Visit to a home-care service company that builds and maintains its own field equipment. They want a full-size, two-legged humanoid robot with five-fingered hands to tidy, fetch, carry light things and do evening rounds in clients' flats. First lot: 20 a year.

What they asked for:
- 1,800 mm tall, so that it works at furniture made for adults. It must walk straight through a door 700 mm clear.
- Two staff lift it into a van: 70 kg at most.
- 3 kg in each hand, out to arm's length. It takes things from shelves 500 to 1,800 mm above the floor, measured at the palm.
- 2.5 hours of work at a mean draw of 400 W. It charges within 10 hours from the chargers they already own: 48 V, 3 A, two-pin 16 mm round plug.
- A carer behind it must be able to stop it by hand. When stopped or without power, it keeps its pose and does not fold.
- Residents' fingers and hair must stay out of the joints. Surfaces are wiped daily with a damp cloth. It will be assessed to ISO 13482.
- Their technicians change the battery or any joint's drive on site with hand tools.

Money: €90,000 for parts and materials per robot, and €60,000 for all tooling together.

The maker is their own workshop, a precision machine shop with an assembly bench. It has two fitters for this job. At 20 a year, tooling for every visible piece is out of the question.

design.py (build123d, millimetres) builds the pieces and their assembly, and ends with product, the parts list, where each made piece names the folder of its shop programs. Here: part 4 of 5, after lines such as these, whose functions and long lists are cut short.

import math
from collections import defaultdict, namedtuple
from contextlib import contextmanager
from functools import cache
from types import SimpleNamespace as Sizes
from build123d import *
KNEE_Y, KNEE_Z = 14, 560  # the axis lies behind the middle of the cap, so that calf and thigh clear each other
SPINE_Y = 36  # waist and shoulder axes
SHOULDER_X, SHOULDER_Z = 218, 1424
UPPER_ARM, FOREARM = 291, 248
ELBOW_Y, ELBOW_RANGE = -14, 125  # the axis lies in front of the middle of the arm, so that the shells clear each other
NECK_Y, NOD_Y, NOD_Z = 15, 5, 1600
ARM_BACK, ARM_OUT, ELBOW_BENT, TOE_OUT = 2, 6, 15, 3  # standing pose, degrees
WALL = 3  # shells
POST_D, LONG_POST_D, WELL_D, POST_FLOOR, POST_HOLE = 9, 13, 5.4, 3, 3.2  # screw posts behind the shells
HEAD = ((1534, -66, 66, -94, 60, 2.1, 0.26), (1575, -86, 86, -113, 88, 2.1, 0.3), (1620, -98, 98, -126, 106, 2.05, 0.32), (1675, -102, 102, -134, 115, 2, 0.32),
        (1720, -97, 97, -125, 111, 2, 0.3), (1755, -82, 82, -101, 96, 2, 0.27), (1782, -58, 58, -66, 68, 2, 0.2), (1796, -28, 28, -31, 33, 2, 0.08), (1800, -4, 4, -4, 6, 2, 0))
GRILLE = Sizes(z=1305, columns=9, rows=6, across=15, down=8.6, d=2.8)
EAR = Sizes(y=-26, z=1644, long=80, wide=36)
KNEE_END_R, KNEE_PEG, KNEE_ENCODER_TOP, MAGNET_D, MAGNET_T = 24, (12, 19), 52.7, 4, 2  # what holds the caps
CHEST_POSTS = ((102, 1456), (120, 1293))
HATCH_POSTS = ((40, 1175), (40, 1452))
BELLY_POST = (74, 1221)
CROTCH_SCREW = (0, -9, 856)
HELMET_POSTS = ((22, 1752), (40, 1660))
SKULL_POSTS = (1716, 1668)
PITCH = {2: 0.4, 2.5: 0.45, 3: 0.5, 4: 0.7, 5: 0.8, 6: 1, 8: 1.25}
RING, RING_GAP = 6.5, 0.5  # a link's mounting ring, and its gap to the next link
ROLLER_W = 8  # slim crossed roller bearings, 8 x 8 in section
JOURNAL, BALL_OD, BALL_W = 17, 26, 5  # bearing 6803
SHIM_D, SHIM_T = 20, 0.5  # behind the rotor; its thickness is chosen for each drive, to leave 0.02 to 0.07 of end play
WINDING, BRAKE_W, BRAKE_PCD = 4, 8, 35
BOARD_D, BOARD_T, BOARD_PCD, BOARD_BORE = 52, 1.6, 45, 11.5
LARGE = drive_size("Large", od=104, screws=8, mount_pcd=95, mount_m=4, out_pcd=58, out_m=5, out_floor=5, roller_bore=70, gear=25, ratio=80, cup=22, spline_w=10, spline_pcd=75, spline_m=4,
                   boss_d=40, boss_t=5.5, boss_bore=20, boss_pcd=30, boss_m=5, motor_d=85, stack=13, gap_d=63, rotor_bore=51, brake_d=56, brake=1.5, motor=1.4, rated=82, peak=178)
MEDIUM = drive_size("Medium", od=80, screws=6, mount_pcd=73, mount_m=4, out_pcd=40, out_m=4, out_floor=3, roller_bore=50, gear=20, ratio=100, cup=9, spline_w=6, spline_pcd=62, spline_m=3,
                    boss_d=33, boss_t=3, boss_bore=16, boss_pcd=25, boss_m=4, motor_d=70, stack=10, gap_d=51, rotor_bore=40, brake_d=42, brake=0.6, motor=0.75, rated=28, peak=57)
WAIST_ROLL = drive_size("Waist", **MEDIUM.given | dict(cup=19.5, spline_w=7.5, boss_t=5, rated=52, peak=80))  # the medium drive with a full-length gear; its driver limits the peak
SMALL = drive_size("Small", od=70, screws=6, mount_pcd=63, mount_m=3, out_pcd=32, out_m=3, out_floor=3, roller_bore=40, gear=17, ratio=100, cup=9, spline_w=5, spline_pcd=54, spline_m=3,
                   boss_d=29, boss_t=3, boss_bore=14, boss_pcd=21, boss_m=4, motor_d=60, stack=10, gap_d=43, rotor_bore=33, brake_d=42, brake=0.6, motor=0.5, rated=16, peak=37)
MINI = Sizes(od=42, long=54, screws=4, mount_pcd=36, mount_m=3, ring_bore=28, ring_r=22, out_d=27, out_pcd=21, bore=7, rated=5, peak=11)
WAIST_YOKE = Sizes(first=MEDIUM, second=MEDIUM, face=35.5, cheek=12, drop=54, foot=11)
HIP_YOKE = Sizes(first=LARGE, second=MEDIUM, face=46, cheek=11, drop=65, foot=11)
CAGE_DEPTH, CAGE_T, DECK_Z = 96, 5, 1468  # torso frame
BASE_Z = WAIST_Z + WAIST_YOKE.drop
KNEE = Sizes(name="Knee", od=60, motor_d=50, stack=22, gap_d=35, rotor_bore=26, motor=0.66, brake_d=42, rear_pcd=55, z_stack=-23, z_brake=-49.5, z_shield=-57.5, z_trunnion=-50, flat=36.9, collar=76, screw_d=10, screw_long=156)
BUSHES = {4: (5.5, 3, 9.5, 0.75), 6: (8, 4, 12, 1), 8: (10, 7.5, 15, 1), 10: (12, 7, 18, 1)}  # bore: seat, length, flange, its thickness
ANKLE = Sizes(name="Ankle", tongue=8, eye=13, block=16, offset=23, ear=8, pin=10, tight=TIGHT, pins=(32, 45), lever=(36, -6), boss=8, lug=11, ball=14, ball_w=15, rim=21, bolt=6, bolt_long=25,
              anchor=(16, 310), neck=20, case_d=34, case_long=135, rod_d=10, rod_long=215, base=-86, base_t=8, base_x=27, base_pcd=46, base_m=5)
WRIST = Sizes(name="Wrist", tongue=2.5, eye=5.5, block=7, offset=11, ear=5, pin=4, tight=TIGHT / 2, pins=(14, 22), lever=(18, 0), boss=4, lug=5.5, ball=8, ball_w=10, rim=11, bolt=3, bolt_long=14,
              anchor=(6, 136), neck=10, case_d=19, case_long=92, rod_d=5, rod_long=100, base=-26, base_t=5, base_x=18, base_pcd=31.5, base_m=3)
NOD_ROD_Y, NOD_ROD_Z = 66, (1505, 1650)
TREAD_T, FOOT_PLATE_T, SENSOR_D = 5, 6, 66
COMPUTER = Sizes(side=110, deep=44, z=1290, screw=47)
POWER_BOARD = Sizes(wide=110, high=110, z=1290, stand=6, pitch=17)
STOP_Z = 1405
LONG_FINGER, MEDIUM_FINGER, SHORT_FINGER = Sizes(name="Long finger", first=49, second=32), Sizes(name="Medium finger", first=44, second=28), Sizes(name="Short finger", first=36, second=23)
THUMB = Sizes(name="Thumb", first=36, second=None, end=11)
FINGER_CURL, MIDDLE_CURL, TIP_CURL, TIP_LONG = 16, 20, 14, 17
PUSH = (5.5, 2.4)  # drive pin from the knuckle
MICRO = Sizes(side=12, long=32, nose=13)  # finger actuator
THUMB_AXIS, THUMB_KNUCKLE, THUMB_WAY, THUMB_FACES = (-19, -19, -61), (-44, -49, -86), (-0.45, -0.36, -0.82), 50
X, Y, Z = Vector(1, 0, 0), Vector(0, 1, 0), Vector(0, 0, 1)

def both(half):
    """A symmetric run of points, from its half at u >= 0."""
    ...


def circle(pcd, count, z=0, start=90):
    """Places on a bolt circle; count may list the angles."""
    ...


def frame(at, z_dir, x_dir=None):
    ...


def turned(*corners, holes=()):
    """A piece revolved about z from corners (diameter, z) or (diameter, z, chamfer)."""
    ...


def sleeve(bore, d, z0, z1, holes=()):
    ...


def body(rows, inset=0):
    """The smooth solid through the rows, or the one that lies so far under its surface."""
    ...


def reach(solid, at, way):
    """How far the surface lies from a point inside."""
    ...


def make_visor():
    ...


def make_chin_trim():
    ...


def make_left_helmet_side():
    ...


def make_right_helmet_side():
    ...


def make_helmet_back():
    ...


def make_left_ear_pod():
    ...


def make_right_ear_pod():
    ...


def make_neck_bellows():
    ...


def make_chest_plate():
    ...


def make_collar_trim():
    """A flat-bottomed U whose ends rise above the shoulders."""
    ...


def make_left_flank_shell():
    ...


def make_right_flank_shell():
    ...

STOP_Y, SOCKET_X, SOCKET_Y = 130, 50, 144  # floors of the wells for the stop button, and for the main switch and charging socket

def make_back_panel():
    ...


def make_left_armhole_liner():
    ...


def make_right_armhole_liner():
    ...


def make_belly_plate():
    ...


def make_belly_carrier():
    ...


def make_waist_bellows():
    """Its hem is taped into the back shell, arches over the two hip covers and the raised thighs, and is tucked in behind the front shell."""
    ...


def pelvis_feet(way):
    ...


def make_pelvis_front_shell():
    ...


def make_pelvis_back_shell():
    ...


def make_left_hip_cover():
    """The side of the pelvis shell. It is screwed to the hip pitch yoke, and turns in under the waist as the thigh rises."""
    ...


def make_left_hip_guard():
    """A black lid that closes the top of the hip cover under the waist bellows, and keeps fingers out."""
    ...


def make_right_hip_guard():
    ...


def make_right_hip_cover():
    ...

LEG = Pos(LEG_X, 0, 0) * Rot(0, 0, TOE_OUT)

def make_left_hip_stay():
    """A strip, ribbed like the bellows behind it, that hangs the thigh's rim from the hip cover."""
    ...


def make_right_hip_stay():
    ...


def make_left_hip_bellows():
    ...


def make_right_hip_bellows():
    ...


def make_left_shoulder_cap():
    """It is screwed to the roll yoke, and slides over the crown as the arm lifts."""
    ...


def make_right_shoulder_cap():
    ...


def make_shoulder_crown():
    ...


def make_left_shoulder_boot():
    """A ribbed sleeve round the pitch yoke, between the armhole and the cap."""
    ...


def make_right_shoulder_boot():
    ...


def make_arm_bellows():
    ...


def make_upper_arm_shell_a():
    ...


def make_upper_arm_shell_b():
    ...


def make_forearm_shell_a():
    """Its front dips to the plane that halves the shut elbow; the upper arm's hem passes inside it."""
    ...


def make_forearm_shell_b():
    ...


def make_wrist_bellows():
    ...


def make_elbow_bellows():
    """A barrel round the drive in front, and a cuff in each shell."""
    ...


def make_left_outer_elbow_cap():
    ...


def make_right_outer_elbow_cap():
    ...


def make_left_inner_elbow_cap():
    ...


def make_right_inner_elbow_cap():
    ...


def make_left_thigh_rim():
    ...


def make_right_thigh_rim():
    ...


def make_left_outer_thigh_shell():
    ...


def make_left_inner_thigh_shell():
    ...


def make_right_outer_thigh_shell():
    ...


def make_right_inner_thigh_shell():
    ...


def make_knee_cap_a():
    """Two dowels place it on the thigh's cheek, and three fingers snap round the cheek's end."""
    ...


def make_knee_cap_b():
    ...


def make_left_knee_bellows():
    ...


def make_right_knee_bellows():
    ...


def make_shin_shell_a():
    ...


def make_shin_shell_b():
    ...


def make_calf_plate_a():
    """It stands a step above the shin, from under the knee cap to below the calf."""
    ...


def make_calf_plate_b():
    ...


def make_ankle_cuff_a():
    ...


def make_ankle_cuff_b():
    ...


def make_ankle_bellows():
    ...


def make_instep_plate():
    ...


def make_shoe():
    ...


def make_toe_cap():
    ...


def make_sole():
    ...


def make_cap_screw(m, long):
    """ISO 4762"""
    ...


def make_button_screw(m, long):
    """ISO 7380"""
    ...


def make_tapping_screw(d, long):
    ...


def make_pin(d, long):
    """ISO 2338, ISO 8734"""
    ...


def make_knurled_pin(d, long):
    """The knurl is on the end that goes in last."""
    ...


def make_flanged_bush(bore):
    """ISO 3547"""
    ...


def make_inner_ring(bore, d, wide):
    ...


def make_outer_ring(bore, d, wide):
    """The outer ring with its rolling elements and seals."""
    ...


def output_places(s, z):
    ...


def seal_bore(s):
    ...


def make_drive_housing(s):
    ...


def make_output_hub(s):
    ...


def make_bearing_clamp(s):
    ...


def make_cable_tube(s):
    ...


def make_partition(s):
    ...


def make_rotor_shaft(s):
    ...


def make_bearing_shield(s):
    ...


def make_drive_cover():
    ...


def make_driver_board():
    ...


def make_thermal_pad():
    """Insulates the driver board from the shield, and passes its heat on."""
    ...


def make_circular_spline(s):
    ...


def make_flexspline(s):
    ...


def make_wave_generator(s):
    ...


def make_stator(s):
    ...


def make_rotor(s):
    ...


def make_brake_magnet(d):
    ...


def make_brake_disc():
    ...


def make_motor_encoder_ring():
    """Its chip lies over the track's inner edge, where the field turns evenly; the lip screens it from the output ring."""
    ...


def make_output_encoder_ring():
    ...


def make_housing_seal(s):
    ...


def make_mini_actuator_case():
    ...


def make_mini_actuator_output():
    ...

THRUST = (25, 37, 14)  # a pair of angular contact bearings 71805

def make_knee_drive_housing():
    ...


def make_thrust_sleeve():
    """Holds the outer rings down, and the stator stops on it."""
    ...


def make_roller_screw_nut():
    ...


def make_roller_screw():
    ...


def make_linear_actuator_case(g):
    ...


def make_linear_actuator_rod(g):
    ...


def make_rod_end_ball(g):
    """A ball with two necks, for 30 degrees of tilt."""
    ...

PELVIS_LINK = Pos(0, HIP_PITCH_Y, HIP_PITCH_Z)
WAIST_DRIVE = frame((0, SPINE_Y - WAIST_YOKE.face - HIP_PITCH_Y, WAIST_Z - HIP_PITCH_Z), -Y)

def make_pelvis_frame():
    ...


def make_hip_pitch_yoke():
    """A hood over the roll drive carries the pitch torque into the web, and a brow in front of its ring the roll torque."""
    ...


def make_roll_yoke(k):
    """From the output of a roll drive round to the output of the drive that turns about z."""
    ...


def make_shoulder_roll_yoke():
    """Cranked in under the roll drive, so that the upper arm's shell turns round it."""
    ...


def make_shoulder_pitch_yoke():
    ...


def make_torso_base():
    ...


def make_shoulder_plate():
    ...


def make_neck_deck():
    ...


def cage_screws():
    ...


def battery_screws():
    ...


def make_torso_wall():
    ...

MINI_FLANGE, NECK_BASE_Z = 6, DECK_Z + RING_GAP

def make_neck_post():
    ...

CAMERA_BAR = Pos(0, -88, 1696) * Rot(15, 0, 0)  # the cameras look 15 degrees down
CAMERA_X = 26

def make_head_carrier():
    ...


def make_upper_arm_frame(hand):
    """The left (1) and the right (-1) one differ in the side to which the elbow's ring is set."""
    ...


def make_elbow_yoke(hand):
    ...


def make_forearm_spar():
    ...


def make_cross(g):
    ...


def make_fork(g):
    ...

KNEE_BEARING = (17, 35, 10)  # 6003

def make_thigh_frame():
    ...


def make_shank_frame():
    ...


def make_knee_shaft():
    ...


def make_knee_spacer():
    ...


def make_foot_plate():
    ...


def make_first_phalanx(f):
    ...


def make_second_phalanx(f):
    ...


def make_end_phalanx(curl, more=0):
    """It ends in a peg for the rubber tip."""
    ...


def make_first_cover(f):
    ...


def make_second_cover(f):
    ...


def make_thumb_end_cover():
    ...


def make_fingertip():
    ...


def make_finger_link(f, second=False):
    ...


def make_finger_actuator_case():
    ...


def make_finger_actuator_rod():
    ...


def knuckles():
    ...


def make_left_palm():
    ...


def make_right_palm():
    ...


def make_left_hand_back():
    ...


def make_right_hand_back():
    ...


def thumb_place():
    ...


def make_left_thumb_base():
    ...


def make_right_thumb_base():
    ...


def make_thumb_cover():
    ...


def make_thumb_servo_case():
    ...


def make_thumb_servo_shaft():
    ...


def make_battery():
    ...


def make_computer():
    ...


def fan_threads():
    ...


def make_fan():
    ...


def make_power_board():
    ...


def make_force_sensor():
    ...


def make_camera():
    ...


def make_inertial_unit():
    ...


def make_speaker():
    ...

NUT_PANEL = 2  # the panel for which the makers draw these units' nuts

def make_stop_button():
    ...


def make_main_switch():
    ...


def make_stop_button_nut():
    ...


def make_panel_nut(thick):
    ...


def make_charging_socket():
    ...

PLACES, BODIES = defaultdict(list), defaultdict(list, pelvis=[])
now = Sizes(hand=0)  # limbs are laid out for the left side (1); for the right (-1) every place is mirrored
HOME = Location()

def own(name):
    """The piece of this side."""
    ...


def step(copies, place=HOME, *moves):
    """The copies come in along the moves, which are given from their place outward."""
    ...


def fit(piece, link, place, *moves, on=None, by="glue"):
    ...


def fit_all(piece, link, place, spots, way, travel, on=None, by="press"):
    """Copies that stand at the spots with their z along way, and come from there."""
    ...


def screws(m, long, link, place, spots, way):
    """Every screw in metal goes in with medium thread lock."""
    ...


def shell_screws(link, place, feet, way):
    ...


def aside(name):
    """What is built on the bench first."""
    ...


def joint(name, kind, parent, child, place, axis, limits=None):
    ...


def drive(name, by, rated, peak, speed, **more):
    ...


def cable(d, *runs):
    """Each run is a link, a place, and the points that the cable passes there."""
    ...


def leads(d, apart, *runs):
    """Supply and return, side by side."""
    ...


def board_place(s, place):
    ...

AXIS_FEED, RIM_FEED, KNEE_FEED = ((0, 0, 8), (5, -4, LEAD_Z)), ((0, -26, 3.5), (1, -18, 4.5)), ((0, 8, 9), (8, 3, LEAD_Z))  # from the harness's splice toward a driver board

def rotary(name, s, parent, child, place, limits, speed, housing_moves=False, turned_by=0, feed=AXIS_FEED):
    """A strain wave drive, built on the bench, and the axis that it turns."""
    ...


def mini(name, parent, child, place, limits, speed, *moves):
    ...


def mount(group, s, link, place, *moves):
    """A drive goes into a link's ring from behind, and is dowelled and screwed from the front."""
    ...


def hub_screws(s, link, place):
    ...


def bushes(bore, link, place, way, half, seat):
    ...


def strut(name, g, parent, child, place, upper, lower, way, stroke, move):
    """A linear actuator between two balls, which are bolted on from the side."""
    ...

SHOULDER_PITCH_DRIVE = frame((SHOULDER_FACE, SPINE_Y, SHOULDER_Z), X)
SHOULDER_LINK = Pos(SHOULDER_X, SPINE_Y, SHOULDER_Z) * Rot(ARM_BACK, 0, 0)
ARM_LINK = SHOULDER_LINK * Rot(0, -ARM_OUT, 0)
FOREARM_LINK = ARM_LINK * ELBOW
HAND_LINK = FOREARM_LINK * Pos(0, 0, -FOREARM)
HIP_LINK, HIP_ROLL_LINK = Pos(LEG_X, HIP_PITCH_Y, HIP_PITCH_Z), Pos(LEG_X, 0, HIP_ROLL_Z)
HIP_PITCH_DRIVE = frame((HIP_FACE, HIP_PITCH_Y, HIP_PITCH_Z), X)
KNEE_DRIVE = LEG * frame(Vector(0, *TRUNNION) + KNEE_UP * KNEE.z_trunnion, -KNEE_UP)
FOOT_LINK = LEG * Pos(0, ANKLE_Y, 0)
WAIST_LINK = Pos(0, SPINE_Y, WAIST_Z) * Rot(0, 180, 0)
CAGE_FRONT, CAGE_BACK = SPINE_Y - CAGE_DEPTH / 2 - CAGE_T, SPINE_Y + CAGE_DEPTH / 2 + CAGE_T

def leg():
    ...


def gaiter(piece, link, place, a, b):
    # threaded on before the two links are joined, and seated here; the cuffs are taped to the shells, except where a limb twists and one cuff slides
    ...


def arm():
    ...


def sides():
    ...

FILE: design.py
def head(post):
    nod = Pos(0, NOD_Y, NOD_Z)
    bushes(6, "neck", nod, X, WRIST.lug, post)
    with aside("head") as group:
        carrier = fit("Head carrier", "head", HOME)
        fit_all("Threaded insert M3", "head", HOME, [(WRIST.lug, NOD_ROD_Y, NOD_ROD_Z[1])], X, 15, on=carrier)  # heat-set
        fit_all("Camera", "head", CAMERA_BAR, [X * CAMERA_X, X * -CAMERA_X], -Y, 20, on=carrier, by="glue")
    step(group, HOME, Z * 60)
    fit_all("Knurled pin 6x30", "head", nod, [X * -15], X, 34, on=carrier)
    joint("neck pitch", "hinge", "neck", "head", nod, X, [-20, 35])
    lower, upper = (Vector(WRIST.lug + WRIST.ball_w / 2, NOD_ROD_Y, z) for z in NOD_ROD_Z)
    drive("neck pitch", strut("neck actuator", WRIST, "neck", "head", HOME, lower, upper, X, [-26, 34], Y * 50), 7, 13, 120)
    gaiter("Neck bellows", "torso", HOME, "torso", "head")
    fit("Helmet back", "head", HOME, Y * 120)
    shells = []
    fit_all("Tapping screw 2.2x9.5", "head", HOME, [(0, 84 + POST_FLOOR, z) for z in SKULL_POSTS], Y, 40)
    for _ in sides():
        shells.append(fit(own("helmet side"), "head", HOME, X * 80))
        fit_all("Tapping screw 2.2x9.5", "head", HOME, [(30 + POST_FLOOR, y, z) for y, z in HELMET_POSTS], X, 85)
        pod = fit(own("ear pod"), "head", HOME, X * 30, on=shells[-1])
        fit_all("Microphone", "head", HOME, [(reach(body(HEAD), (0, EAR.y, z), X) - 5, EAR.y, z) for z in (EAR.z - 20, EAR.z + 20)], X, 20, on=pod, by="glue")
    visor = fit("Visor", "head", HOME, Y * -150, on=shells)  # visor and sides come off together, forward
    fit("Chin trim", "head", HOME, Z * -3, Y * -60, on=visor)


def torso():
    yaw_place, neck_place = frame((0, SPINE_Y, BASE_Z), -Z), Pos(0, NECK_Y, NECK_BASE_Z)
    yaw = rotary("waist yaw", MEDIUM, "waist yoke", "torso", yaw_place, [-60, 60], 150, housing_moves=True)
    with aside("neck") as neck:
        deck = fit("Neck deck", "torso", neck_place)
        mini("neck yaw", "torso", "neck", neck_place, [-70, 70], 180, Z * -30)
        post = fit("Neck post", "neck", HOME, Z * 20)
        screws(3, 12, "neck", neck_place, output_places(MINI, MINI_FLANGE), Z)
        fit("Inertial unit", "torso", frame((0, 62, DECK_Z - RING), -Z), Z * 20, on=deck)
    with aside("torso") as group:
        fit("Torso base", "torso", yaw_place)
        mount(yaw, MEDIUM, "torso", yaw_place, Z * -30)
        fit("Waist yoke", "waist yoke", WAIST_LINK, Z * 20)
        hub_screws(MEDIUM, "waist yoke", yaw_place)
        fit("Torso wall", "torso", Pos(0, CAGE_BACK - CAGE_T, 0), Y * 30)
        for _ in sides():
            pitch = rotary("shoulder pitch", MEDIUM, "torso", "shoulder pitch yoke", SHOULDER_PITCH_DRIVE, [-160 - ARM_BACK, 50 - ARM_BACK], 180, turned_by=ARM_BACK)
            with aside("shoulder") as shoulder:
                fit("Shoulder plate", "torso", SHOULDER_PITCH_DRIVE * Rot(0, 0, 90))
                mount(pitch, MEDIUM, "torso", SHOULDER_PITCH_DRIVE, Z * -30)
            step(shoulder, HOME, Y * -100)
        step(neck, HOME, Y * -100)
        fit("Battery", "torso", Pos(0, SPINE_Y, 0), Y * -110)
        fit("Torso wall", "torso", Pos(0, CAGE_FRONT, 0), Y * -30)
        for y, way in ((CAGE_FRONT, -Y), (CAGE_BACK, Y)):
            screws(3, 12, "torso", HOME, [(x, y, z) for x, z in cage_screws()], way)
            screws(4, 14, "torso", HOME, [(x, y, z) for x, z in battery_screws()], way)
        chest, back, corners = frame((0, CAGE_FRONT, COMPUTER.z), -Y), frame((0, CAGE_BACK, POWER_BOARD.z), Y, -X), 2 * math.sqrt(2) * COMPUTER.screw
        fit("Computer", "torso", chest, Z * 20)
        screws(3, 10, "torso", chest, circle(corners, 4, 5, 45), Z)
        fit("Fan", "torso", chest * Pos(0, 0, COMPUTER.deep), Z * 20)
        screws(3, 14, "torso", chest, [h.at + Z * 10 for h in fan_threads()], Z)
        fit_all("Board spacer", "torso", back, circle(corners, 4, 0, 45), Z, 20)
        fit("Power board", "torso", back * Pos(0, 0, POWER_BOARD.stand), Z * 20)
        screws(3, 12, "torso", back, circle(corners, 4, POWER_BOARD.stand + BOARD_T, 45), Z)
    return group, post


def lay_out():
    waist_place = PELVIS_LINK * WAIST_DRIVE
    fit("Pelvis frame", "pelvis", PELVIS_LINK)
    for _ in sides():
        mount(rotary("hip pitch", LARGE, "pelvis", "hip pitch yoke", HIP_PITCH_DRIVE, [-110, 25], 240), LARGE, "pelvis", HIP_PITCH_DRIVE, Z * -9.3, Y * -120)
    mount(rotary("waist roll", WAIST_ROLL, "pelvis", "waist yoke", waist_place, [-15, 15], 120, feed=RIM_FEED), MEDIUM, "pelvis", waist_place, Z * -70)
    for _ in sides():
        leg()
    group, post = torso()
    step(group, waist_place, Z * 30)
    hub_screws(MEDIUM, "waist yoke", waist_place)
    head(post)
    gaiter("Waist bellows", "pelvis", HOME, "pelvis", "torso")
    for piece, way in (("Pelvis back shell", Y), ("Pelvis front shell", -Y)):
        fit(piece, "pelvis", HOME, way * 140)
        shell_screws("pelvis", HOME, pelvis_feet(way), way)
    fit_all("Tapping screw 2.9x13", "pelvis", HOME, [Vector(CROTCH_SCREW) - Z * POST_FLOOR], -Z, 25)
    carrier = fit("Belly carrier", "torso", HOME, Y * -110)
    shell_screws("torso", HOME, [(x, CAGE_FRONT, z) for x, z in both((BELLY_POST,))], -Y)
    fit("Belly plate", "torso", HOME, Y * -110, on=carrier)
    for _ in sides():
        fit(own("armhole liner"), "torso", HOME, X * 40, on=f"Shoulder plate-{1 if now.hand > 0 else 2}")
        fit(own("flank shell"), "torso", HOME, X * 35, Y * 290)
        shell_screws("torso", HOME, [(x, CAGE_BACK, z) for x, z in CHEST_POSTS], Y)
    with aside("back") as back:
        fit("Back panel", "torso", HOME)
        fit("Emergency stop button", "torso", frame((0, STOP_Y, STOP_Z), Y), Z * 70)
        fit("Main switch", "torso", frame((SOCKET_X, SOCKET_Y, STOP_Z), Y), Z * 50)
        fit("Charging socket", "torso", frame((-SOCKET_X, SOCKET_Y - WALL, STOP_Z), Y), Z * -30)
        fit("Stop button nut", "torso", frame((0, STOP_Y - WALL + NUT_PANEL, STOP_Z), Y), Z * -40)
        fit("Main switch nut", "torso", frame((SOCKET_X, SOCKET_Y - WALL + NUT_PANEL, STOP_Z), Y), Z * -40)
        fit("Charging socket nut", "torso", frame((-SOCKET_X, SOCKET_Y - NUT_PANEL, STOP_Z), Y), Z * 25)
    step(back, HOME, Y * 100)
    shell_screws("torso", HOME, [(x, CAGE_BACK, z) for x, z in both(HATCH_POSTS)], Y)
    with aside("chest") as chest:
        plate = fit("Chest plate", "torso", HOME)
        fit("Collar trim", "torso", HOME, Z * 40, on=plate)
        fit("Speaker", "torso", frame((0, -122, GRILLE.z), -Y), Z * -30, on=plate)
    step(chest, HOME, Y * -180)
    shell_screws("torso", HOME, [(x, CAGE_FRONT, z) for x, z in both(CHEST_POSTS)], -Y)
    for _ in sides():
        arm()
        wire_arm()
        wire_leg()
    wire_trunk()


def outlet(k):
    """The plug of a branch on the power board."""
    return k * POWER_BOARD.pitch, CAGE_BACK + 18, POWER_BOARD.z - 35


def wire_leg():
    splice, fork = (-21, -2, 704), (0, 44, 478)
    cable(5, ("torso", HOME, outlet(1), (18, 112, 1230), (20, 102, 1190), (22, 95, 1160), (28, 93, 1125)), ("waist yoke", HOME, (45, 89, 1096), (45, 88, 1066)),
          ("pelvis", PELVIS_LINK, (34, 118, 80), (22, 108, 52), (16, 88, 24), (6, 66, 5), (3.2, 42, 0), (3.2, 15, 0), (7.6, 4.4, 0), (18, 0, 0), (34, 0, 0)),
          ("hip pitch yoke", HIP_LINK, (-10, 0, 0), (6, 0, 0), (17, 4.5, -1), (22, 16, -3), (20, 50, -14), (8, 80, -40), (2, 95, -70)),
          ("hip pitch yoke", HIP_ROLL_LINK, (0, 68, 15), (0, 63.6, 4.4), (0, 53, 0), (0, 37, 0)),
          ("hip roll yoke", HIP_ROLL_LINK, (0, -35, 0), (0, -51, 0), (0, -61.6, -4.4), (0, -66, -15), (6, -68, -45), (-12, -72, -76)),
          ("thigh", LEG, (-34, -54, 760), (-37, -35, 734), (-32, -15, 711), splice, (-6, 14, 700), (0, 28, 689), (0, 33, 660), (14, 32, 600)), ("shank", LEG, (19, 30, 555), (14, 36, 515), fork))
    for way in (1, -1):
        cable(3, ("shank", LEG, fork, (way * 6, 48, 458), (way * 17, 46, 436), (way * 18.5, 44, 421)))
    cable(3, ("shank", LEG, fork, (0, 52, 430), (0, 57, 300), (0, 42, 235), (8, 33, 185)), ("foot", FOOT_LINK, (21, 17, 145), (22, 18, 100), (16, 36, 64), (4, 48, 46), (0, 44, 35), (0, SENSOR_D / 2, 32)))
    cable(2, ("thigh", LEG, splice, (-8, -1, 704), (-1, 0, 708), (0, 0, 713)))
    cable(3, ("thigh", LEG, splice, (-27, -20, 707), (-19, -36, 714)), ("knee drive", board_place(KNEE, KNEE_DRIVE), (0, 9, 15), KNEE_FEED[0]))
    cable(1.2, ("thigh", LEG * Pos(0, KNEE_Y, KNEE_Z), (45, 11, 0), (41, 17, 0), (39.5, 22.5, 0), (34, 25.8, 4), (20, 20, 45), (8, 12, 115), (8, 6, 136), (24, -24, 148), (16, -50, 153), (4, -59, 149), (4, -59, 141)))


def wire_arm():
    fork, bay = (-25, 0, -135), (4, 0, -64)
    descent = (0, 0, -141), (0, 0, -154), (0, 3.5, -162.5), (0, 12, -166), (5.5, 24.5, -167), (18, 30, -170)
    slack = (31, 30, -176), (36, 30, -187), (31.5, 30, -198), (20, 30, -202.5), (-20, 30, -202.5), (-31, 30, -207), (-35.5, 30, -218)  # a free loop that the elbow and the forearm twist draw on
    to_elbow = ("upper arm", ARM_LINK, *descent, *slack, (-31, 29, -229), (-18, 28, -236), (-5, 28, -246), (0, 29, -264), (0, 31, -UPPER_ARM)), ("forearm", FOREARM_LINK, (0, 31, 2))
    to_fork = *to_elbow, ("forearm", FOREARM_LINK, (0, 28, -60), (-3, 28, -94)), ("forearm spar", FOREARM_LINK, (-20, 21, -112), fork)
    to_palm = *to_fork, ("forearm spar", FOREARM_LINK, (-24, 0, -190)), ("hand", HAND_LINK, (-18, 0, 0), (-15, 0, -24))
    wrist_taps = [("forearm spar", FOREARM_LINK, (-23, way * 10, -140), (-12, way * 13, -140), (-1, way * 11, -140)) for way in (-1, 1)]
    cable(4, ("torso", HOME, outlet(2), (50, 116, 1258), (68, 110, 1285), (66, 101, 1345), (58, 88, 1385), (54, 60, 1410), (62, 41, 1417)), ("torso", Pos(0, SPINE_Y, SHOULDER_Z), (77, 0, 0), (93, 0, 0)),
          ("shoulder pitch yoke", SHOULDER_LINK, (-75, 0, 0), (-62, 0, 0), (-54, 3.6, 0), (-51, 12, 0), (-51, 25, 0), (-43.5, 36, 0), (-32, 46, 0), (-14, 54, 0), (-3.6, 51, 0), (0, 43, 0), (0, 30, 0)),
          ("shoulder roll yoke", ARM_LINK, (0, -24, 0), (0, -36, 0), (0, -44.5, -3.5), (0, -48, -12), (0, -47, -42), (0, -43, -55), (0, -34, -63), (0, -24, -64.5), (0, -12, -65), (0, -3.5, -68.5), (0, 0, -77), (0, 0, -90)),
          *to_fork, wrist_taps[0])
    cable(3, *to_fork, wrist_taps[1])
    cable(1.6, ("upper arm", ARM_LINK, *descent, *slack, (-33, 20, -236), (-31, ELBOW_Y + 5, -250), (-33.6, ELBOW_Y, -258), (-36.5, ELBOW_Y, -265)))
    cable(3, *to_elbow, ("forearm", FOREARM_LINK, (0, 31, -42), (0, 27, -52), (0, MINI.od / 2, -56)))
    tail = [(PUSH[0], 0, MICRO.nose + MICRO.long + up) for up in (9, 4, 0)]
    for knuckle in knuckles():
        leads(0.8, X, *to_palm, ("hand", HAND_LINK, (-15, 0, -48), (-13, 0, -56), (-4, 0, -59), bay), ("hand", HAND_LINK * knuckle, *tail))
    leads(0.8, X, *to_palm, ("hand", HAND_LINK, (-16, -6, -31.5), (-18, -14, -31.5), (*THUMB_AXIS[:2], -35.5)))
    leads(0.8, X, *to_palm, ("hand", HAND_LINK, (-17, -6, -31), (-19.5, -16, -31), (-27, -25, -33)), ("thumb base", HAND_LINK * thumb_place(), *tail[1:]))


def wire_trunk():
    face, top_row, hub = CAGE_BACK + 16, POWER_BOARD.z + 46, (-10, -10, 1665)
    ports = [(x, CAGE_FRONT - 14, COMPUTER.z + 40) for x in (-30, -15, 0, 15, 30)]
    cable(6, ("torso", HOME, (0, 67, 1368), (0, 67, 1380), (6, 72, 1393), (28, 92, 1388), (44, 114, 1355), (47, 124, 1318), (47, 113, 1299)))
    cable(4, ("torso", HOME, outlet(0), (0, 113, 1236), (0, 101, 1220), (0, 75, 1218), (0, 48, 1218), (0, 39.5, 1214.5), (0, SPINE_Y, 1209)))
    cable(3, ("torso", HOME, (0, 113, 1236), (0, 105, 1200), (0, 95, 1155)), ("waist yoke", HOME, (8, 94, 1128)), ("pelvis", board_place(WAIST_ROLL, PELVIS_LINK * WAIST_DRIVE), (0, -36, 4.5), RIM_FEED[0]))
    cable(3, ("torso", HOME, (-10, face, top_row), (-12, 112, 1352), (-24, 98, 1376), (-30, 60, 1380), (-30, -10, 1379), (-30, -28, 1362), ports[0]))
    leads(1.6, X, ("torso", HOME, (19, face, top_row), (16, 110, 1350), (12, 98, 1372), (6, 88, 1394), (3, 90, 1403), (3, STOP_Y - 34, STOP_Z)))
    leads(1.2, Z, ("torso", HOME, (10, 67, 1368), (13, 70, 1402), (36, 90, 1408), (SOCKET_X, 102, STOP_Z), (SOCKET_X, SOCKET_Y - 33, STOP_Z)))
    leads(1.6, X, ("torso", HOME, (35, face, top_row), (30, 118, 1348), (-20, 122, 1362), (-46, 120, 1390), (-SOCKET_X, 124, 1403), (-SOCKET_X, SOCKET_Y - WALL - 12, STOP_Z)))
    leads(1.2, X, ("torso", HOME, (-31, face, top_row), (-33, 111, 1350), (-38, 98, 1374), (-40, 60, 1377), (-40, -14, 1376), (-32, -60, 1346), (-24, -66, 1320)))
    leads(1.2, X, ("torso", HOME, ports[4], (28, -42, 1346), (16, -85, 1338), (0, -108, GRILLE.z + 14)))
    cable(2, ("torso", HOME, ports[3], (16, -28, 1365), (26, -5, 1392), (28, 45, 1430), (20, 62, 1452), (12, 62, 1456)))
    cable(3, ("torso", HOME, ports[2], (0, -28, 1362), (0, -10, 1382), (0, 10, 1394), (0, NECK_Y, 1408), (0, NECK_Y, 1422)),
          ("neck", Pos(0, NECK_Y, NECK_BASE_Z), (0, 0, -8), (0, 0, 6), (-2.6, 0, 12), (-8, 0, 16), (-13, 0, 28), (-14, 4, 90)), ("head", HOME, (-20, 22, 1610), (-17, 8, 1645), hub))
    cable(2, ("neck", Pos(0, NECK_Y, NECK_BASE_Z), (0, 0, 9), (4, 0, 14), (11, 6, 20), (12, 26, 48), (10.5, 41, 58)))
    for way in (1, -1):
        cable(2, ("head", HOME, hub, (0, -25, 1688), (way * 22, -55, 1712)), ("head", CAMERA_BAR, (way * CAMERA_X, 6, 20), (way * CAMERA_X, -2, 18), (way * CAMERA_X, -4, 12)))
        for z in (EAR.z - 20, EAR.z + 20):
            leads(0.8, Y, ("head", HOME, hub, (way * 14, -12, 1670), (way * 65, EAR.y, z), (way * (reach(body(HEAD), (0, EAR.y, z), X) - 5), EAR.y, z)))


# ================================================================ materials and bought parts
WHITE = "#e8e6e2"
SHELL, BLACK_SHELL, NYLON, GLASSY = ("PA12", WHITE + " gloss paint"), ("PA12", "#050506 gloss paint"), ("PA12", "black plastic"), ("PC", "#050506 gloss plastic")  # the visor is smoke-tinted, not opaque
GREY_SHELL, BLACK_RUBBER = ("PA12", "#4a4a4c gloss paint"), ("rubber CR", "black rubber")
ALLOY, STRONG_ALLOY, BLACK_ALLOY = ("aluminium 6061-T6", "aluminium"), ("aluminium 7075-T6", "aluminium"), ("aluminium 7075-T6", "black anodised aluminium")
STEEL, STAINLESS, BOARD = ("alloy steel 42CrMo4", "steel"), ("stainless steel 304", "stainless steel"), ("FR4", "green plastic")
SPRING_STEEL = ("spring steel", "steel")
THERMAL_SHEET = ("silicone", "grey rubber")  # a ceramic-filled grade on glass cloth, 1.6 W/mK
STANDARDS = {"Cap screw": "ISO4762", "Button screw": "ISO7380", "Tapping screw": "TAPPING", "Dowel pin": "ISO2338"}
ANKLE_ACTUATOR = "linear servo actuator 34 mm with roller screw, 48 V, 700 N, 1900 N peak, stroke 70, with holding brake, encoder, driver and ball ends"
WRIST_ACTUATOR = "linear servo actuator 19 mm with roller screw, 48 V, 190 N, 340 N peak, stroke 60, with encoder, driver and ball ends"
MINI_ACTUATOR = "hollow servo actuator 42 mm, 48 V, 100 to 1, 5 N m, 11 N m peak, with encoders and driver"
FINGER_ACTUATOR = "micro linear servo actuator 12 mm, 12 V, 100 N, 200 N peak, stroke 10, with encoder and driver"
THUMB_SERVO = "micro gear servo 12 mm, 12 V, 0.4 N m, with encoder and driver"
KNEE_SCREW = "planetary roller screw 10 x 2, driven nut with bearing seats, eye end with PTFE liner"
STOP_BUTTON = "emergency stop button 16 mm, 30 mm head, twist release, 2 NC"
MAIN_SWITCH, SOCKET = "panel push button 16 mm, latching, flush, 3 A", "GX aviation connector, 16 mm panel socket, 2 pins, 125 V, 7 A"


def made(kind, *names):
    return {name: {"folder": name.lower().replace(" ", "_"), "material": kind[0], "finish": kind[1]} for name in names}


def each_side(*names):
    return [f"{which} {name}" for name in names for which in ("Left", "Right")]


def each_finger(*names):
    return [f"{f.name} {name}" for name in names for f in (LONG_FINGER, MEDIUM_FINGER, SHORT_FINGER)]


def bought(name, material, finish, grams, holes=()):
    threads = [{"male": False, "d": h.d, "pitch": PITCH[h.d], "from": list(h.at), "to": list(h.at + h.along * h.depth)} for h in holes]
    return {"bought": name, "material": material, "finish": finish, "grams": grams} | ({"threads": threads} if threads else {})


def thread(male, d, pitch, start, end):
    return {"male": male, "d": d, "pitch": pitch, "from": [0, 0, start], "to": [0, 0, end]}


def reducer(s):
    return f"strain wave reducer, {'high-torque cup' if s is LARGE or s is WAIST_ROLL else 'short cup'} component set {s.gear}, {s.ratio} to 1, {s.rated} N m"


def motor(s):
    return f"frameless torque motor {s.motor_d} x {s.stack}, bore {s.rotor_bore}, {s.motor} N m, 48 V"


def roller(s):
    return f"crossed roller bearing {s.roller_bore} x {s.roller_od} x {ROLLER_W}, with lip seals, width held to 0.02"


def brake(s):
    return f"spring-applied brake {s.brake} N m, 48 V, bore {JOURNAL}, {s.brake_d} x {BRAKE_W}"


def bush(bore):
    seat, long, flange, _ = BUSHES[bore]
    return bought(f"flanged composite bush {bore} x {seat} x {long}, flange {flange}", "mild steel strip with sintered bronze and PTFE lining", "tin-plated steel", round(0.03 * bore * bore, 1))


def hardened_pin(d, long):
    return bought(f"hardened dowel pin {d} m6 x {long}, steel, ISO 8734", "hardened steel, 60 HRC", "ground steel", round(0.0061 * d * d * long, 1))


def knurled_pin(d, long):
    return bought(f"hinge pin {d} x {long}, knurled at one end", "stainless steel 420, hardened", "stainless steel", round(0.0061 * d * d * long, 1))


def seats(*features):
    return {"general": "ISO 2768-mK", "features": [{"at": [d / 2, 0, z], "size": band} for d, z, band in features]}


def roller_seat(face, shoulder, *features):
    """The seat of a crossed roller ring also holds its length, from a face to the shoulder; both are given as (diameter, z)."""
    face, shoulder, sizes = [face[0] / 2, 0, face[1]], [shoulder[0] / 2, 0, shoulder[1]], seats(*features)
    return sizes | {"datums": [face], "features": [*sizes["features"], {"at": shoulder, "place": 0.02}]}


def pair(moves):
    return {f"{which} {name}": value for which in ("left", "right") for name, value in moves.items()}


if __name__ == "__main__":
    lay_out()

    def copies(name, piece):
        plain = Compound(piece.solids())
        return [place * plain for place in PLACES[name]]

    assembly = Compound(children=[
        *copies("Pelvis frame", make_pelvis_frame()),  # Pelvis frame
        *copies("Large output hub", make_output_hub(LARGE)),  # Large output hub
        *copies("Large crossed roller bearing outer ring", make_outer_ring(LARGE.roller_bore, LARGE.roller_od, ROLLER_W)),  # Large crossed roller bearing outer ring

        *copies("Large crossed roller bearing inner ring", make_inner_ring(LARGE.roller_bore, LARGE.roller_od, ROLLER_W)),  # Large crossed roller bearing inner ring
        *copies("Large bearing clamp", make_bearing_clamp(LARGE)),  # Large bearing clamp
        *copies("Large flexspline", make_flexspline(LARGE)),  # Large flexspline
        *copies("Large cable tube", make_cable_tube(LARGE)),  # Large cable tube
        *copies("Cap screw M5x16", make_cap_screw(5, 16)),  # Cap screw M5x16
        *copies("Large drive housing", make_drive_housing(LARGE)),  # Large drive housing
        *copies("Large housing seal", make_housing_seal(LARGE)),  # Large housing seal
        *copies("Large circular spline", make_circular_spline(LARGE)),  # Large circular spline
        *copies("Large wave generator", make_wave_generator(LARGE)),  # Large wave generator
        *copies("Large partition", make_partition(LARGE)),  # Large partition
        *copies("Cap screw M4x20", make_cap_screw(4, 20)),  # Cap screw M4x20
        *copies("Rotor bearing outer ring", make_outer_ring(JOURNAL, BALL_OD, BALL_W)),  # Rotor bearing outer ring
        *copies("Rotor bearing inner ring", make_inner_ring(JOURNAL, BALL_OD, BALL_W)),  # Rotor bearing inner ring
        *copies("Large rotor shaft", make_rotor_shaft(LARGE)),  # Large rotor shaft
        *copies("Large motor rotor", make_rotor(LARGE)),  # Large motor rotor
        *copies("Large motor stator", make_stator(LARGE)),  # Large motor stator
        *copies("Rotor shim", sleeve(JOURNAL + 0.1, SHIM_D, 0, SHIM_T)),  # Rotor shim
        *copies("Large brake magnet", make_brake_magnet(LARGE.brake_d)),  # Large brake magnet
        *copies("Large brake disc", make_brake_disc()),  # Large brake disc
        *copies("Large bearing shield", make_bearing_shield(LARGE)),  # Large bearing shield
        *copies("Cap screw M2.5x8", make_cap_screw(2.5, 8)),  # Cap screw M2.5x8
        *copies("Cap screw M2.5x10", make_cap_screw(2.5, 10)),  # Cap screw M2.5x10
        *copies("Motor encoder ring", make_motor_encoder_ring()),  # Motor encoder ring
        *copies("Output encoder ring", make_output_encoder_ring()),  # Output encoder ring
        *copies("Thermal pad", make_thermal_pad()),  # Thermal pad
        *copies("Driver board", make_driver_board()),  # Driver board
        *copies("Drive cover", make_drive_cover()),  # Drive cover
        *copies("Dowel pin 3x10", make_pin(3, 10)),  # Dowel pin 3x10
        *copies("Cap screw M4x10", make_cap_screw(4, 10)),  # Cap screw M4x10
        *copies("Medium output hub", make_output_hub(MEDIUM)),  # Medium output hub
        *copies("Medium crossed roller bearing outer ring", make_outer_ring(MEDIUM.roller_bore, MEDIUM.roller_od, ROLLER_W)),  # Medium crossed roller bearing outer ring
        *copies("Medium crossed roller bearing inner ring", make_inner_ring(MEDIUM.roller_bore, MEDIUM.roller_od, ROLLER_W)),  # Medium crossed roller bearing inner ring
        *copies("Medium bearing clamp", make_bearing_clamp(MEDIUM)),  # Medium bearing clamp
        *copies("Waist flexspline", make_flexspline(WAIST_ROLL)),  # Waist flexspline
        *copies("Waist cable tube", make_cable_tube(WAIST_ROLL)),  # Waist cable tube
        *copies("Cap screw M4x16", make_cap_screw(4, 16)),  # Cap screw M4x16
        *copies("Waist drive housing", make_drive_housing(WAIST_ROLL)),  # Waist drive housing
        *copies("Medium housing seal", make_housing_seal(MEDIUM)),  # Medium housing seal
        *copies("Waist circular spline", make_circular_spline(WAIST_ROLL)),  # Waist circular spline
        *copies("Waist wave generator", make_wave_generator(WAIST_ROLL)),  # Waist wave generator
        *copies("Medium partition", make_partition(MEDIUM)),  # Medium partition
        *copies("Cap screw M3x16", make_cap_screw(3, 16)),  # Cap screw M3x16
        *copies("Medium rotor shaft", make_rotor_shaft(MEDIUM)),  # Medium rotor shaft
        *copies("Medium motor rotor", make_rotor(MEDIUM)),  # Medium motor rotor
        *copies("Medium motor stator", make_stator(MEDIUM)),  # Medium motor stator
        *copies("Brake magnet", make_brake_magnet(MEDIUM.brake_d)),  # Brake magnet
        *copies("Brake disc", make_brake_disc()),  # Brake disc
        *copies("Medium bearing shield", make_bearing_shield(MEDIUM)),  # Medium bearing shield
        *copies("Medium flexspline", make_flexspline(MEDIUM)),  # Medium flexspline
        *copies("Medium cable tube", make_cable_tube(MEDIUM)),  # Medium cable tube
        *copies("Cap screw M4x14", make_cap_screw(4, 14)),  # Cap screw M4x14
        *copies("Medium drive housing", make_drive_housing(MEDIUM)),  # Medium drive housing
        *copies("Medium circular spline", make_circular_spline(MEDIUM)),  # Medium circular spline
        *copies("Medium wave generator", make_wave_generator(MEDIUM)),  # Medium wave generator
        *copies("Cap screw M3x14", make_cap_screw(3, 14)),  # Cap screw M3x14
        *copies("Knee drive housing", make_knee_drive_housing()),  # Knee drive housing
        *copies("Thrust bearing outer ring", make_outer_ring(*THRUST)),  # Thrust bearing outer ring
        *copies("Thrust bearing inner ring", make_inner_ring(*THRUST)),  # Thrust bearing inner ring
        *copies("Thrust sleeve", make_thrust_sleeve()),  # Thrust sleeve
        *copies("Roller screw nut", make_roller_screw_nut()),  # Roller screw nut
        *copies("Lock ring", sleeve(THRUST[0], 31, 0, 4)),  # Lock ring
        *copies("Knee motor rotor", make_rotor(KNEE)),  # Knee motor rotor
        *copies("Knee motor stator", make_stator(KNEE)),  # Knee motor stator
        *copies("Knee bearing shield", make_bearing_shield(KNEE)),  # Knee bearing shield
        *copies("Foot plate", make_foot_plate()),  # Foot plate
        *copies("Force sensor", make_force_sensor()),  # Force sensor
        *copies("Cap screw M5x14", make_cap_screw(5, 14)),  # Cap screw M5x14
        *copies("Shoe", make_shoe()),  # Shoe
        *copies("Toe cap", make_toe_cap()),  # Toe cap
        *copies("Instep plate", make_instep_plate()),  # Instep plate
        *copies("Tapping screw 2.9x13", make_tapping_screw(2.9, 13)),  # Tapping screw 2.9x13
        *copies("Sole", make_sole()),  # Sole
        *copies("Ankle fork", make_fork(ANKLE)),  # Ankle fork
        *copies("Shank frame", make_shank_frame()),  # Shank frame
        *copies("Flanged bush 10", make_flanged_bush(10)),  # Flanged bush 10
        *copies("Ankle cross", make_cross(ANKLE)),  # Ankle cross
        *copies("Hardened pin 10x32", make_pin(10, 32)),  # Hardened pin 10x32
        *copies("Hardened pin 10x45", make_pin(10, 45)),  # Hardened pin 10x45
        *copies("Ankle actuator case", make_linear_actuator_case(ANKLE)),  # Ankle actuator case
        *copies("Ankle actuator rod", make_linear_actuator_rod(ANKLE)),  # Ankle actuator rod
        *copies("Ankle actuator ball", make_rod_end_ball(ANKLE)),  # Ankle actuator ball
        *copies("Button screw M6x25", make_button_screw(6, 25)),  # Button screw M6x25
        *copies("Roller screw", make_roller_screw()),  # Roller screw
        *copies("Hardened pin 10x28", make_pin(10, 28)),  # Hardened pin 10x28
        *copies("Thigh frame", make_thigh_frame()),  # Thigh frame
        *copies("Hip roll yoke", make_roll_yoke(HIP_YOKE)),  # Hip roll yoke
        *copies("Flanged bush 8", make_flanged_bush(8)),  # Flanged bush 8
        *copies("Trunnion pin", turned((0, 0), (8, 0, 0.8), (8, 20, 0.4), (5, 20), (5, 12), (0, 12))),  # Trunnion pin
        *copies("Knee spacer", make_knee_spacer()),  # Knee spacer
        *copies("Knee bearing outer ring", make_outer_ring(*KNEE_BEARING)),  # Knee bearing outer ring
        *copies("Knee bearing inner ring", make_inner_ring(*KNEE_BEARING)),  # Knee bearing inner ring
        *copies("Knee shaft", make_knee_shaft()),  # Knee shaft
        *copies("Washer M8", sleeve(8.4, 22, 0, 1.6)),  # Washer M8
        *copies("Button screw M8x16", make_button_screw(8, 16)),  # Button screw M8x16
        *copies("Encoder magnet", turned((0, 0), (6, 0), (6, 2), (0, 2))),  # Encoder magnet
        *copies("Hip pitch yoke", make_hip_pitch_yoke()),  # Hip pitch yoke
        *copies("Left knee bellows", make_left_knee_bellows()),  # Left knee bellows
        *copies("Ankle bellows", make_ankle_bellows()),  # Ankle bellows
        *copies("Knee cap A", make_knee_cap_a()),  # Knee cap A
        *copies("Knee cap B", make_knee_cap_b()),  # Knee cap B
        *copies("Knee encoder", turned((0, 0), (22, 0, 1), (22, 9), (0, 9))),  # Knee encoder
        *copies("Shin shell A", make_shin_shell_a()),  # Shin shell A
        *copies("Ankle cuff A", make_ankle_cuff_a()),  # Ankle cuff A
        *copies("Shin shell B", make_shin_shell_b()),  # Shin shell B
        *copies("Ankle cuff B", make_ankle_cuff_b()),  # Ankle cuff B
        *copies("Calf plate A", make_calf_plate_a()),  # Calf plate A
        *copies("Calf plate B", make_calf_plate_b()),  # Calf plate B
        *copies("Left inner thigh shell", make_left_inner_thigh_shell()),  # Left inner thigh shell
        *copies("Cap screw M5x20", make_cap_screw(5, 20)),  # Cap screw M5x20
        *copies("Left hip bellows", make_left_hip_bellows()),  # Left hip bellows
        *copies("Left outer thigh shell", make_left_outer_thigh_shell()),  # Left outer thigh shell
        *copies("Left hip cover", make_left_hip_cover()),  # Left hip cover
        *copies("Left hip guard", make_left_hip_guard()),  # Left hip guard
        *copies("Left hip stay", make_left_hip_stay()),  # Left hip stay
        *copies("Left thigh rim", make_left_thigh_rim()),  # Left thigh rim
        *copies("Right knee bellows", make_right_knee_bellows()),  # Right knee bellows
        *copies("Right inner thigh shell", make_right_inner_thigh_shell()),  # Right inner thigh shell
        *copies("Right hip bellows", make_right_hip_bellows()),  # Right hip bellows
        *copies("Right outer thigh shell", make_right_outer_thigh_shell()),  # Right outer thigh shell
        *copies("Right hip cover", make_right_hip_cover()),  # Right hip cover
        *copies("Right hip guard", make_right_hip_guard()),  # Right hip guard
        *copies("Right hip stay", make_right_hip_stay()),  # Right hip stay
        *copies("Right thigh rim", make_right_thigh_rim()),  # Right thigh rim
        *copies("Neck deck", make_neck_deck()),  # Neck deck
        *copies("Mini actuator case", make_mini_actuator_case()),  # Mini actuator case
        *copies("Mini actuator output", make_mini_actuator_output()),  # Mini actuator output
        *copies("Cap screw M3x10", make_cap_screw(3, 10)),  # Cap screw M3x10
        *copies("Neck post", make_neck_post()),  # Neck post
        *copies("Cap screw M3x12", make_cap_screw(3, 12)),  # Cap screw M3x12
        *copies("Inertial unit", make_inertial_unit()),  # Inertial unit
        *copies("Torso base", make_torso_base()),  # Torso base
        *copies("Waist yoke", make_roll_yoke(WAIST_YOKE)),  # Waist yoke
        *copies("Torso wall", make_torso_wall()),  # Torso wall
        *copies("Shoulder plate", make_shoulder_plate()),  # Shoulder plate
        *copies("Battery", make_battery()),  # Battery
        *copies("Computer", make_computer()),  # Computer
        *copies("Fan", make_fan()),  # Fan
        *copies("Board spacer", sleeve(3.2, 6, 0, POWER_BOARD.stand)),  # Board spacer
        *copies("Power board", make_power_board()),  # Power board
        *copies("Flanged bush 6", make_flanged_bush(6)),  # Flanged bush 6
        *copies("Head carrier", make_head_carrier()),  # Head carrier
        *copies("Threaded insert M3", sleeve(3, 4, -6, 0)),  # Threaded insert M3
        *copies("Camera", make_camera()),  # Camera
        *copies("Knurled pin 6x30", make_knurled_pin(6, 30)),  # Knurled pin 6x30
        *copies("Wrist actuator case", make_linear_actuator_case(WRIST)),  # Wrist actuator case
        *copies("Wrist actuator rod", make_linear_actuator_rod(WRIST)),  # Wrist actuator rod
        *copies("Wrist actuator ball", make_rod_end_ball(WRIST)),  # Wrist actuator ball
        *copies("Button screw M3x14", make_button_screw(3, 14)),  # Button screw M3x14
        *copies("Neck bellows", make_neck_bellows()),  # Neck bellows
        *copies("Helmet back", make_helmet_back()),  # Helmet back
        *copies("Tapping screw 2.2x9.5", make_tapping_screw(2.2, 9.5)),  # Tapping screw 2.2x9.5
        *copies("Left helmet side", make_left_helmet_side()),  # Left helmet side
        *copies("Left ear pod", make_left_ear_pod()),  # Left ear pod
        *copies("Microphone", turned((0, 0), (6, 0), (6, 3.5, 0.3), (0, 3.5))),  # Microphone
        *copies("Right helmet side", make_right_helmet_side()),  # Right helmet side
        *copies("Right ear pod", make_right_ear_pod()),  # Right ear pod
        *copies("Visor", make_visor()),  # Visor
        *copies("Chin trim", make_chin_trim()),  # Chin trim
        *copies("Waist bellows", make_waist_bellows()),  # Waist bellows
        *copies("Pelvis back shell", make_pelvis_back_shell()),  # Pelvis back shell
        *copies("Pelvis front shell", make_pelvis_front_shell()),  # Pelvis front shell
        *copies("Belly carrier", make_belly_carrier()),  # Belly carrier
        *copies("Belly plate", make_belly_plate()),  # Belly plate
        *copies("Left armhole liner", make_left_armhole_liner()),  # Left armhole liner
        *copies("Left flank shell", make_left_flank_shell()),  # Left flank shell
        *copies("Right armhole liner", make_right_armhole_liner()),  # Right armhole liner
        *copies("Right flank shell", make_right_flank_shell()),  # Right flank shell
        *copies("Back panel", make_back_panel()),  # Back panel
        *copies("Emergency stop button", make_stop_button()),  # Emergency stop button
        *copies("Main switch", make_main_switch()),  # Main switch
        *copies("Charging socket", make_charging_socket()),  # Charging socket
        *copies("Stop button nut", make_stop_button_nut()),  # Stop button nut
        *copies("Main switch nut", make_panel_nut(-3)),  # Main switch nut
        *copies("Charging socket nut", make_panel_nut(2)),  # Charging socket nut
        *copies("Chest plate", make_chest_plate()),  # Chest plate
        *copies("Collar trim", make_collar_trim()),  # Collar trim
        *copies("Speaker", make_speaker()),  # Speaker
        *copies("Small output hub", make_output_hub(SMALL)),  # Small output hub
        *copies("Small crossed roller bearing outer ring", make_outer_ring(SMALL.roller_bore, SMALL.roller_od, ROLLER_W)),  # Small crossed roller bearing outer ring
        *copies("Small crossed roller bearing inner ring", make_inner_ring(SMALL.roller_bore, SMALL.roller_od, ROLLER_W)),  # Small crossed roller bearing inner ring
        *copies("Small bearing clamp", make_bearing_clamp(SMALL)),  # Small bearing clamp
        *copies("Small flexspline", make_flexspline(SMALL)),  # Small flexspline
        *copies("Small cable tube", make_cable_tube(SMALL)),  # Small cable tube
        *copies("Small drive housing", make_drive_housing(SMALL)),  # Small drive housing
        *copies("Small housing seal", make_housing_seal(SMALL)),  # Small housing seal
        *copies("Small circular spline", make_circular_spline(SMALL)),  # Small circular spline
        *copies("Small wave generator", make_wave_generator(SMALL)),  # Small wave generator
        *copies("Small partition", make_partition(SMALL)),  # Small partition
        *copies("Small rotor shaft", make_rotor_shaft(SMALL)),  # Small rotor shaft
        *copies("Small motor rotor", make_rotor(SMALL)),  # Small motor rotor
        *copies("Small motor stator", make_stator(SMALL)),  # Small motor stator
        *copies("Small bearing shield", make_bearing_shield(SMALL)),  # Small bearing shield
        *copies("Left elbow yoke", make_elbow_yoke(1)),  # Left elbow yoke
        *copies("Right elbow yoke", make_elbow_yoke(-1)),  # Right elbow yoke
        *copies("Forearm spar", make_forearm_spar()),  # Forearm spar
        *copies("Left thumb base", make_left_thumb_base()),  # Left thumb base
        *copies("Finger actuator case", make_finger_actuator_case()),  # Finger actuator case
        *copies("Finger actuator rod", make_finger_actuator_rod()),  # Finger actuator rod
        *copies("Thumb first phalanx", make_first_phalanx(THUMB)),  # Thumb first phalanx
        *copies("Thumb first link", make_finger_link(THUMB)),  # Thumb first link
        *copies("Thumb first cover", make_first_cover(THUMB)),  # Thumb first cover
        *copies("Thumb end phalanx", make_end_phalanx(MIDDLE_CURL, THUMB.end)),  # Thumb end phalanx
        *copies("Thumb end cover", make_thumb_end_cover()),  # Thumb end cover
        *copies("Knurled pin 3x14", make_knurled_pin(3, 14)),  # Knurled pin 3x14
        *copies("Knurled pin 2x14", make_knurled_pin(2, 14)),  # Knurled pin 2x14
        *copies("Fingertip", make_fingertip()),  # Fingertip
        *copies("Knurled pin 3x20", make_knurled_pin(3, 20)),  # Knurled pin 3x20
        *copies("Knurled pin 2x20", make_knurled_pin(2, 20)),  # Knurled pin 2x20
        *copies("Thumb cover", make_thumb_cover()),  # Thumb cover
        *copies("Left palm", make_left_palm()),  # Left palm
        *copies("Long finger first phalanx", make_first_phalanx(LONG_FINGER)),  # Long finger first phalanx
        *copies("Long finger first link", make_finger_link(LONG_FINGER)),  # Long finger first link
        *copies("Long finger first cover", make_first_cover(LONG_FINGER)),  # Long finger first cover
        *copies("Long finger second phalanx", make_second_phalanx(LONG_FINGER)),  # Long finger second phalanx
        *copies("Long finger second link", make_finger_link(LONG_FINGER, True)),  # Long finger second link
        *copies("Long finger second cover", make_second_cover(LONG_FINGER)),  # Long finger second cover
        *copies("Medium finger first phalanx", make_first_phalanx(MEDIUM_FINGER)),  # Medium finger first phalanx
        *copies("Medium finger first link", make_finger_link(MEDIUM_FINGER)),  # Medium finger first link
        *copies("Medium finger first cover", make_first_cover(MEDIUM_FINGER)),  # Medium finger first cover
        *copies("Medium finger second phalanx", make_second_phalanx(MEDIUM_FINGER)),  # Medium finger second phalanx
        *copies("Medium finger second link", make_finger_link(MEDIUM_FINGER, True)),  # Medium finger second link
        *copies("Medium finger second cover", make_second_cover(MEDIUM_FINGER)),  # Medium finger second cover
        *copies("Short finger first phalanx", make_first_phalanx(SHORT_FINGER)),  # Short finger first phalanx
        *copies("Short finger first link", make_finger_link(SHORT_FINGER)),  # Short finger first link
        *copies("Short finger first cover", make_first_cover(SHORT_FINGER)),  # Short finger first cover
        *copies("Short finger second phalanx", make_second_phalanx(SHORT_FINGER)),  # Short finger second phalanx
        *copies("Short finger second link", make_finger_link(SHORT_FINGER, True)),  # Short finger second link
        *copies("Short finger second cover", make_second_cover(SHORT_FINGER)),  # Short finger second cover
        *copies("Finger end phalanx", make_end_phalanx(TIP_CURL)),  # Finger end phalanx
        *copies("Knurled pin 2x8", make_knurled_pin(2, 8)),  # Knurled pin 2x8
        *copies("Knurled pin 3x80", make_knurled_pin(3, 80)),  # Knurled pin 3x80
        *copies("Knurled pin 2x80", make_knurled_pin(2, 80)),  # Knurled pin 2x80
        *copies("Thumb servo case", make_thumb_servo_case()),  # Thumb servo case
        *copies("Thumb servo shaft", make_thumb_servo_shaft()),  # Thumb servo shaft
        *copies("Left hand back", make_left_hand_back()),  # Left hand back
        *copies("Tapping screw 2.2x6.5", make_tapping_screw(2.2, 6.5)),  # Tapping screw 2.2x6.5
        *copies("Wrist fork", make_fork(WRIST)),  # Wrist fork
        *copies("Flanged bush 4", make_flanged_bush(4)),  # Flanged bush 4
        *copies("Wrist cross", make_cross(WRIST)),  # Wrist cross
        *copies("Hardened pin 4x14", make_pin(4, 14)),  # Hardened pin 4x14
        *copies("Hardened pin 4x22", make_pin(4, 22)),  # Hardened pin 4x22
        *copies("Left upper arm frame", make_upper_arm_frame(1)),  # Left upper arm frame
        *copies("Right upper arm frame", make_upper_arm_frame(-1)),  # Right upper arm frame
        *copies("Shoulder roll yoke", make_shoulder_roll_yoke()),  # Shoulder roll yoke
        *copies("Elbow bellows", make_elbow_bellows()),  # Elbow bellows
        *copies("Left outer elbow cap", make_left_outer_elbow_cap()),  # Left outer elbow cap
        *copies("Right outer elbow cap", make_right_outer_elbow_cap()),  # Right outer elbow cap
        *copies("Cap magnet", turned((0, 0), (MAGNET_D, 0), (MAGNET_D, MAGNET_T), (0, MAGNET_T))),  # Cap magnet
        *copies("Left inner elbow cap", make_left_inner_elbow_cap()),  # Left inner elbow cap
        *copies("Right inner elbow cap", make_right_inner_elbow_cap()),  # Right inner elbow cap
        *copies("Wrist bellows", make_wrist_bellows()),  # Wrist bellows
        *copies("Upper arm shell A", make_upper_arm_shell_a()),  # Upper arm shell A
        *copies("Forearm shell A", make_forearm_shell_a()),  # Forearm shell A
        *copies("Upper arm shell B", make_upper_arm_shell_b()),  # Upper arm shell B
        *copies("Forearm shell B", make_forearm_shell_b()),  # Forearm shell B
        *copies("Shoulder pitch yoke", make_shoulder_pitch_yoke()),  # Shoulder pitch yoke
        *copies("Left shoulder boot", make_left_shoulder_boot()),  # Left shoulder boot
        *copies("Right shoulder boot", make_right_shoulder_boot()),  # Right shoulder boot
        *copies("Shoulder crown", make_shoulder_crown()),  # Shoulder crown
        *copies("Left shoulder cap", make_left_shoulder_cap()),  # Left shoulder cap
        *copies("Right shoulder cap", make_right_shoulder_cap()),  # Right shoulder cap
        *copies("Arm bellows", make_arm_bellows()),  # Arm bellows
        *copies("Right thumb base", make_right_thumb_base()),  # Right thumb base
        *copies("Right palm", make_right_palm()),  # Right palm
        *copies("Right hand back", make_right_hand_back()),  # Right hand back
    ])

    product = {
        "name": "full-size bipedal humanoid robot",
        "yearly": 20,
        "pieces": {
            **made(SHELL, "Helmet back", "Chest plate", "Collar trim", "Back panel", "Belly plate", "Pelvis front shell", "Pelvis back shell", "Shoulder crown", "Upper arm shell A", "Upper arm shell B",
                   "Forearm shell A", "Forearm shell B", "Knee cap A", "Knee cap B", "Shin shell A", "Shin shell B", "Calf plate A", "Calf plate B", "Ankle cuff A", "Ankle cuff B", "Shoe", "Instep plate",
                   "Thumb cover", "Thumb first cover", "Thumb end cover", *each_finger("first cover", "second cover"),
                   *each_side("helmet side", "flank shell", "hip cover", "thigh rim", "outer thigh shell", "inner thigh shell", "shoulder cap", "outer elbow cap", "inner elbow cap", "hand back")),
            **made(GLASSY, "Visor"),
            **made(BLACK_SHELL, "Toe cap"),
            **made(GREY_SHELL, "Chin trim"),
            **made(NYLON, "Head carrier", "Belly carrier", "Drive cover", "Thumb first phalanx", "Thumb end phalanx", "Finger end phalanx", *each_finger("first phalanx", "second phalanx"),
                   *each_side("ear pod", "armhole liner", "shoulder boot", "hip guard", "hip stay", "palm", "thumb base")),
            **made(STAINLESS, "Thumb first link", *each_finger("first link", "second link")),
            **made(BLACK_RUBBER, "Neck bellows", "Waist bellows", "Arm bellows", "Elbow bellows", "Wrist bellows", "Ankle bellows", "Sole", "Fingertip", *each_side("hip bellows", "knee bellows")),
            **made(STRONG_ALLOY, "Hip pitch yoke", "Neck post", "Forearm spar", "Thigh frame", "Shank frame", "Foot plate", "Knee drive housing", "Hip roll yoke", "Waist yoke", "Ankle fork", "Wrist fork",
                   "Large output hub", "Large rotor shaft", "Medium output hub", "Medium rotor shaft", "Small output hub", "Small rotor shaft"),
            **made(BLACK_ALLOY, "Pelvis frame", "Shoulder pitch yoke", "Shoulder roll yoke", "Shoulder plate", *each_side("upper arm frame", "elbow yoke")),
            **made(ALLOY, "Torso base", "Neck deck", "Torso wall", "Thrust sleeve", "Knee spacer", "Large drive housing", "Large partition", "Large bearing shield", "Medium drive housing",
                   "Medium partition", "Medium bearing shield", "Small drive housing", "Small partition", "Small bearing shield", "Waist drive housing", "Knee bearing shield"),
            **made(STEEL, "Knee shaft", "Ankle cross", "Wrist cross", "Large cable tube", "Medium cable tube", "Small cable tube", "Waist cable tube"),
            **made(THERMAL_SHEET, "Thermal pad"),
            **made(BOARD, "Driver board", "Power board"),
            **made(SPRING_STEEL, "Large bearing clamp", "Medium bearing clamp", "Small bearing clamp"),
            "Ankle actuator case": bought(ANKLE_ACTUATOR, "aluminium", "grey aluminium", 680),
            "Ankle actuator rod": bought(ANKLE_ACTUATOR, "steel", "bright steel", 150),
            "Ankle actuator ball": bought(ANKLE_ACTUATOR, "steel", "bright steel", 12),
            "Wrist actuator case": bought(WRIST_ACTUATOR, "aluminium", "grey aluminium", 115),
            "Wrist actuator rod": bought(WRIST_ACTUATOR, "steel", "bright steel", 16),
            "Wrist actuator ball": bought(WRIST_ACTUATOR, "steel", "bright steel", 2),
            "Large circular spline": bought(reducer(LARGE), "alloy steel", "bright steel", 210),
            "Large flexspline": bought(reducer(LARGE), "alloy steel", "bright steel", 84),
            "Large wave generator": bought(reducer(LARGE), "alloy steel", "bright steel", 126),
            "Large motor stator": bought(motor(LARGE), "electrical steel and potted copper", "copper", 270),
            "Large motor rotor": bought(motor(LARGE), "steel with neodymium magnets", "nickel", 95),
            "Large crossed roller bearing outer ring": bought(roller(LARGE), "bearing steel", "bright steel", 65),
            "Large crossed roller bearing inner ring": bought(roller(LARGE), "bearing steel", "bright steel", 50),
            "Large housing seal": {"bought": f"ORING {seal_bore(LARGE)}x1"},
            "Medium circular spline": bought(reducer(MEDIUM), "alloy steel", "bright steel", 80),
            "Medium flexspline": bought(reducer(MEDIUM), "alloy steel", "bright steel", 20),
            "Medium wave generator": bought(reducer(MEDIUM), "alloy steel", "bright steel", 55),
            "Medium motor stator": bought(motor(MEDIUM), "electrical steel and potted copper", "copper", 160),
            "Medium motor rotor": bought(motor(MEDIUM), "steel with neodymium magnets", "nickel", 55),
            "Medium crossed roller bearing outer ring": bought(roller(MEDIUM), "bearing steel", "bright steel", 47),
            "Medium crossed roller bearing inner ring": bought(roller(MEDIUM), "bearing steel", "bright steel", 35),
            "Medium housing seal": {"bought": f"ORING {seal_bore(MEDIUM)}x1"},
            "Small circular spline": bought(reducer(SMALL), "alloy steel", "bright steel", 50),
            "Small flexspline": bought(reducer(SMALL), "alloy steel", "bright steel", 15),
            "Small wave generator": bought(reducer(SMALL), "alloy steel", "bright steel", 35),
            "Small motor stator": bought(motor(SMALL), "electrical steel and potted copper", "copper", 115),
            "Small motor rotor": bought(motor(SMALL), "steel with neodymium magnets", "nickel", 42),
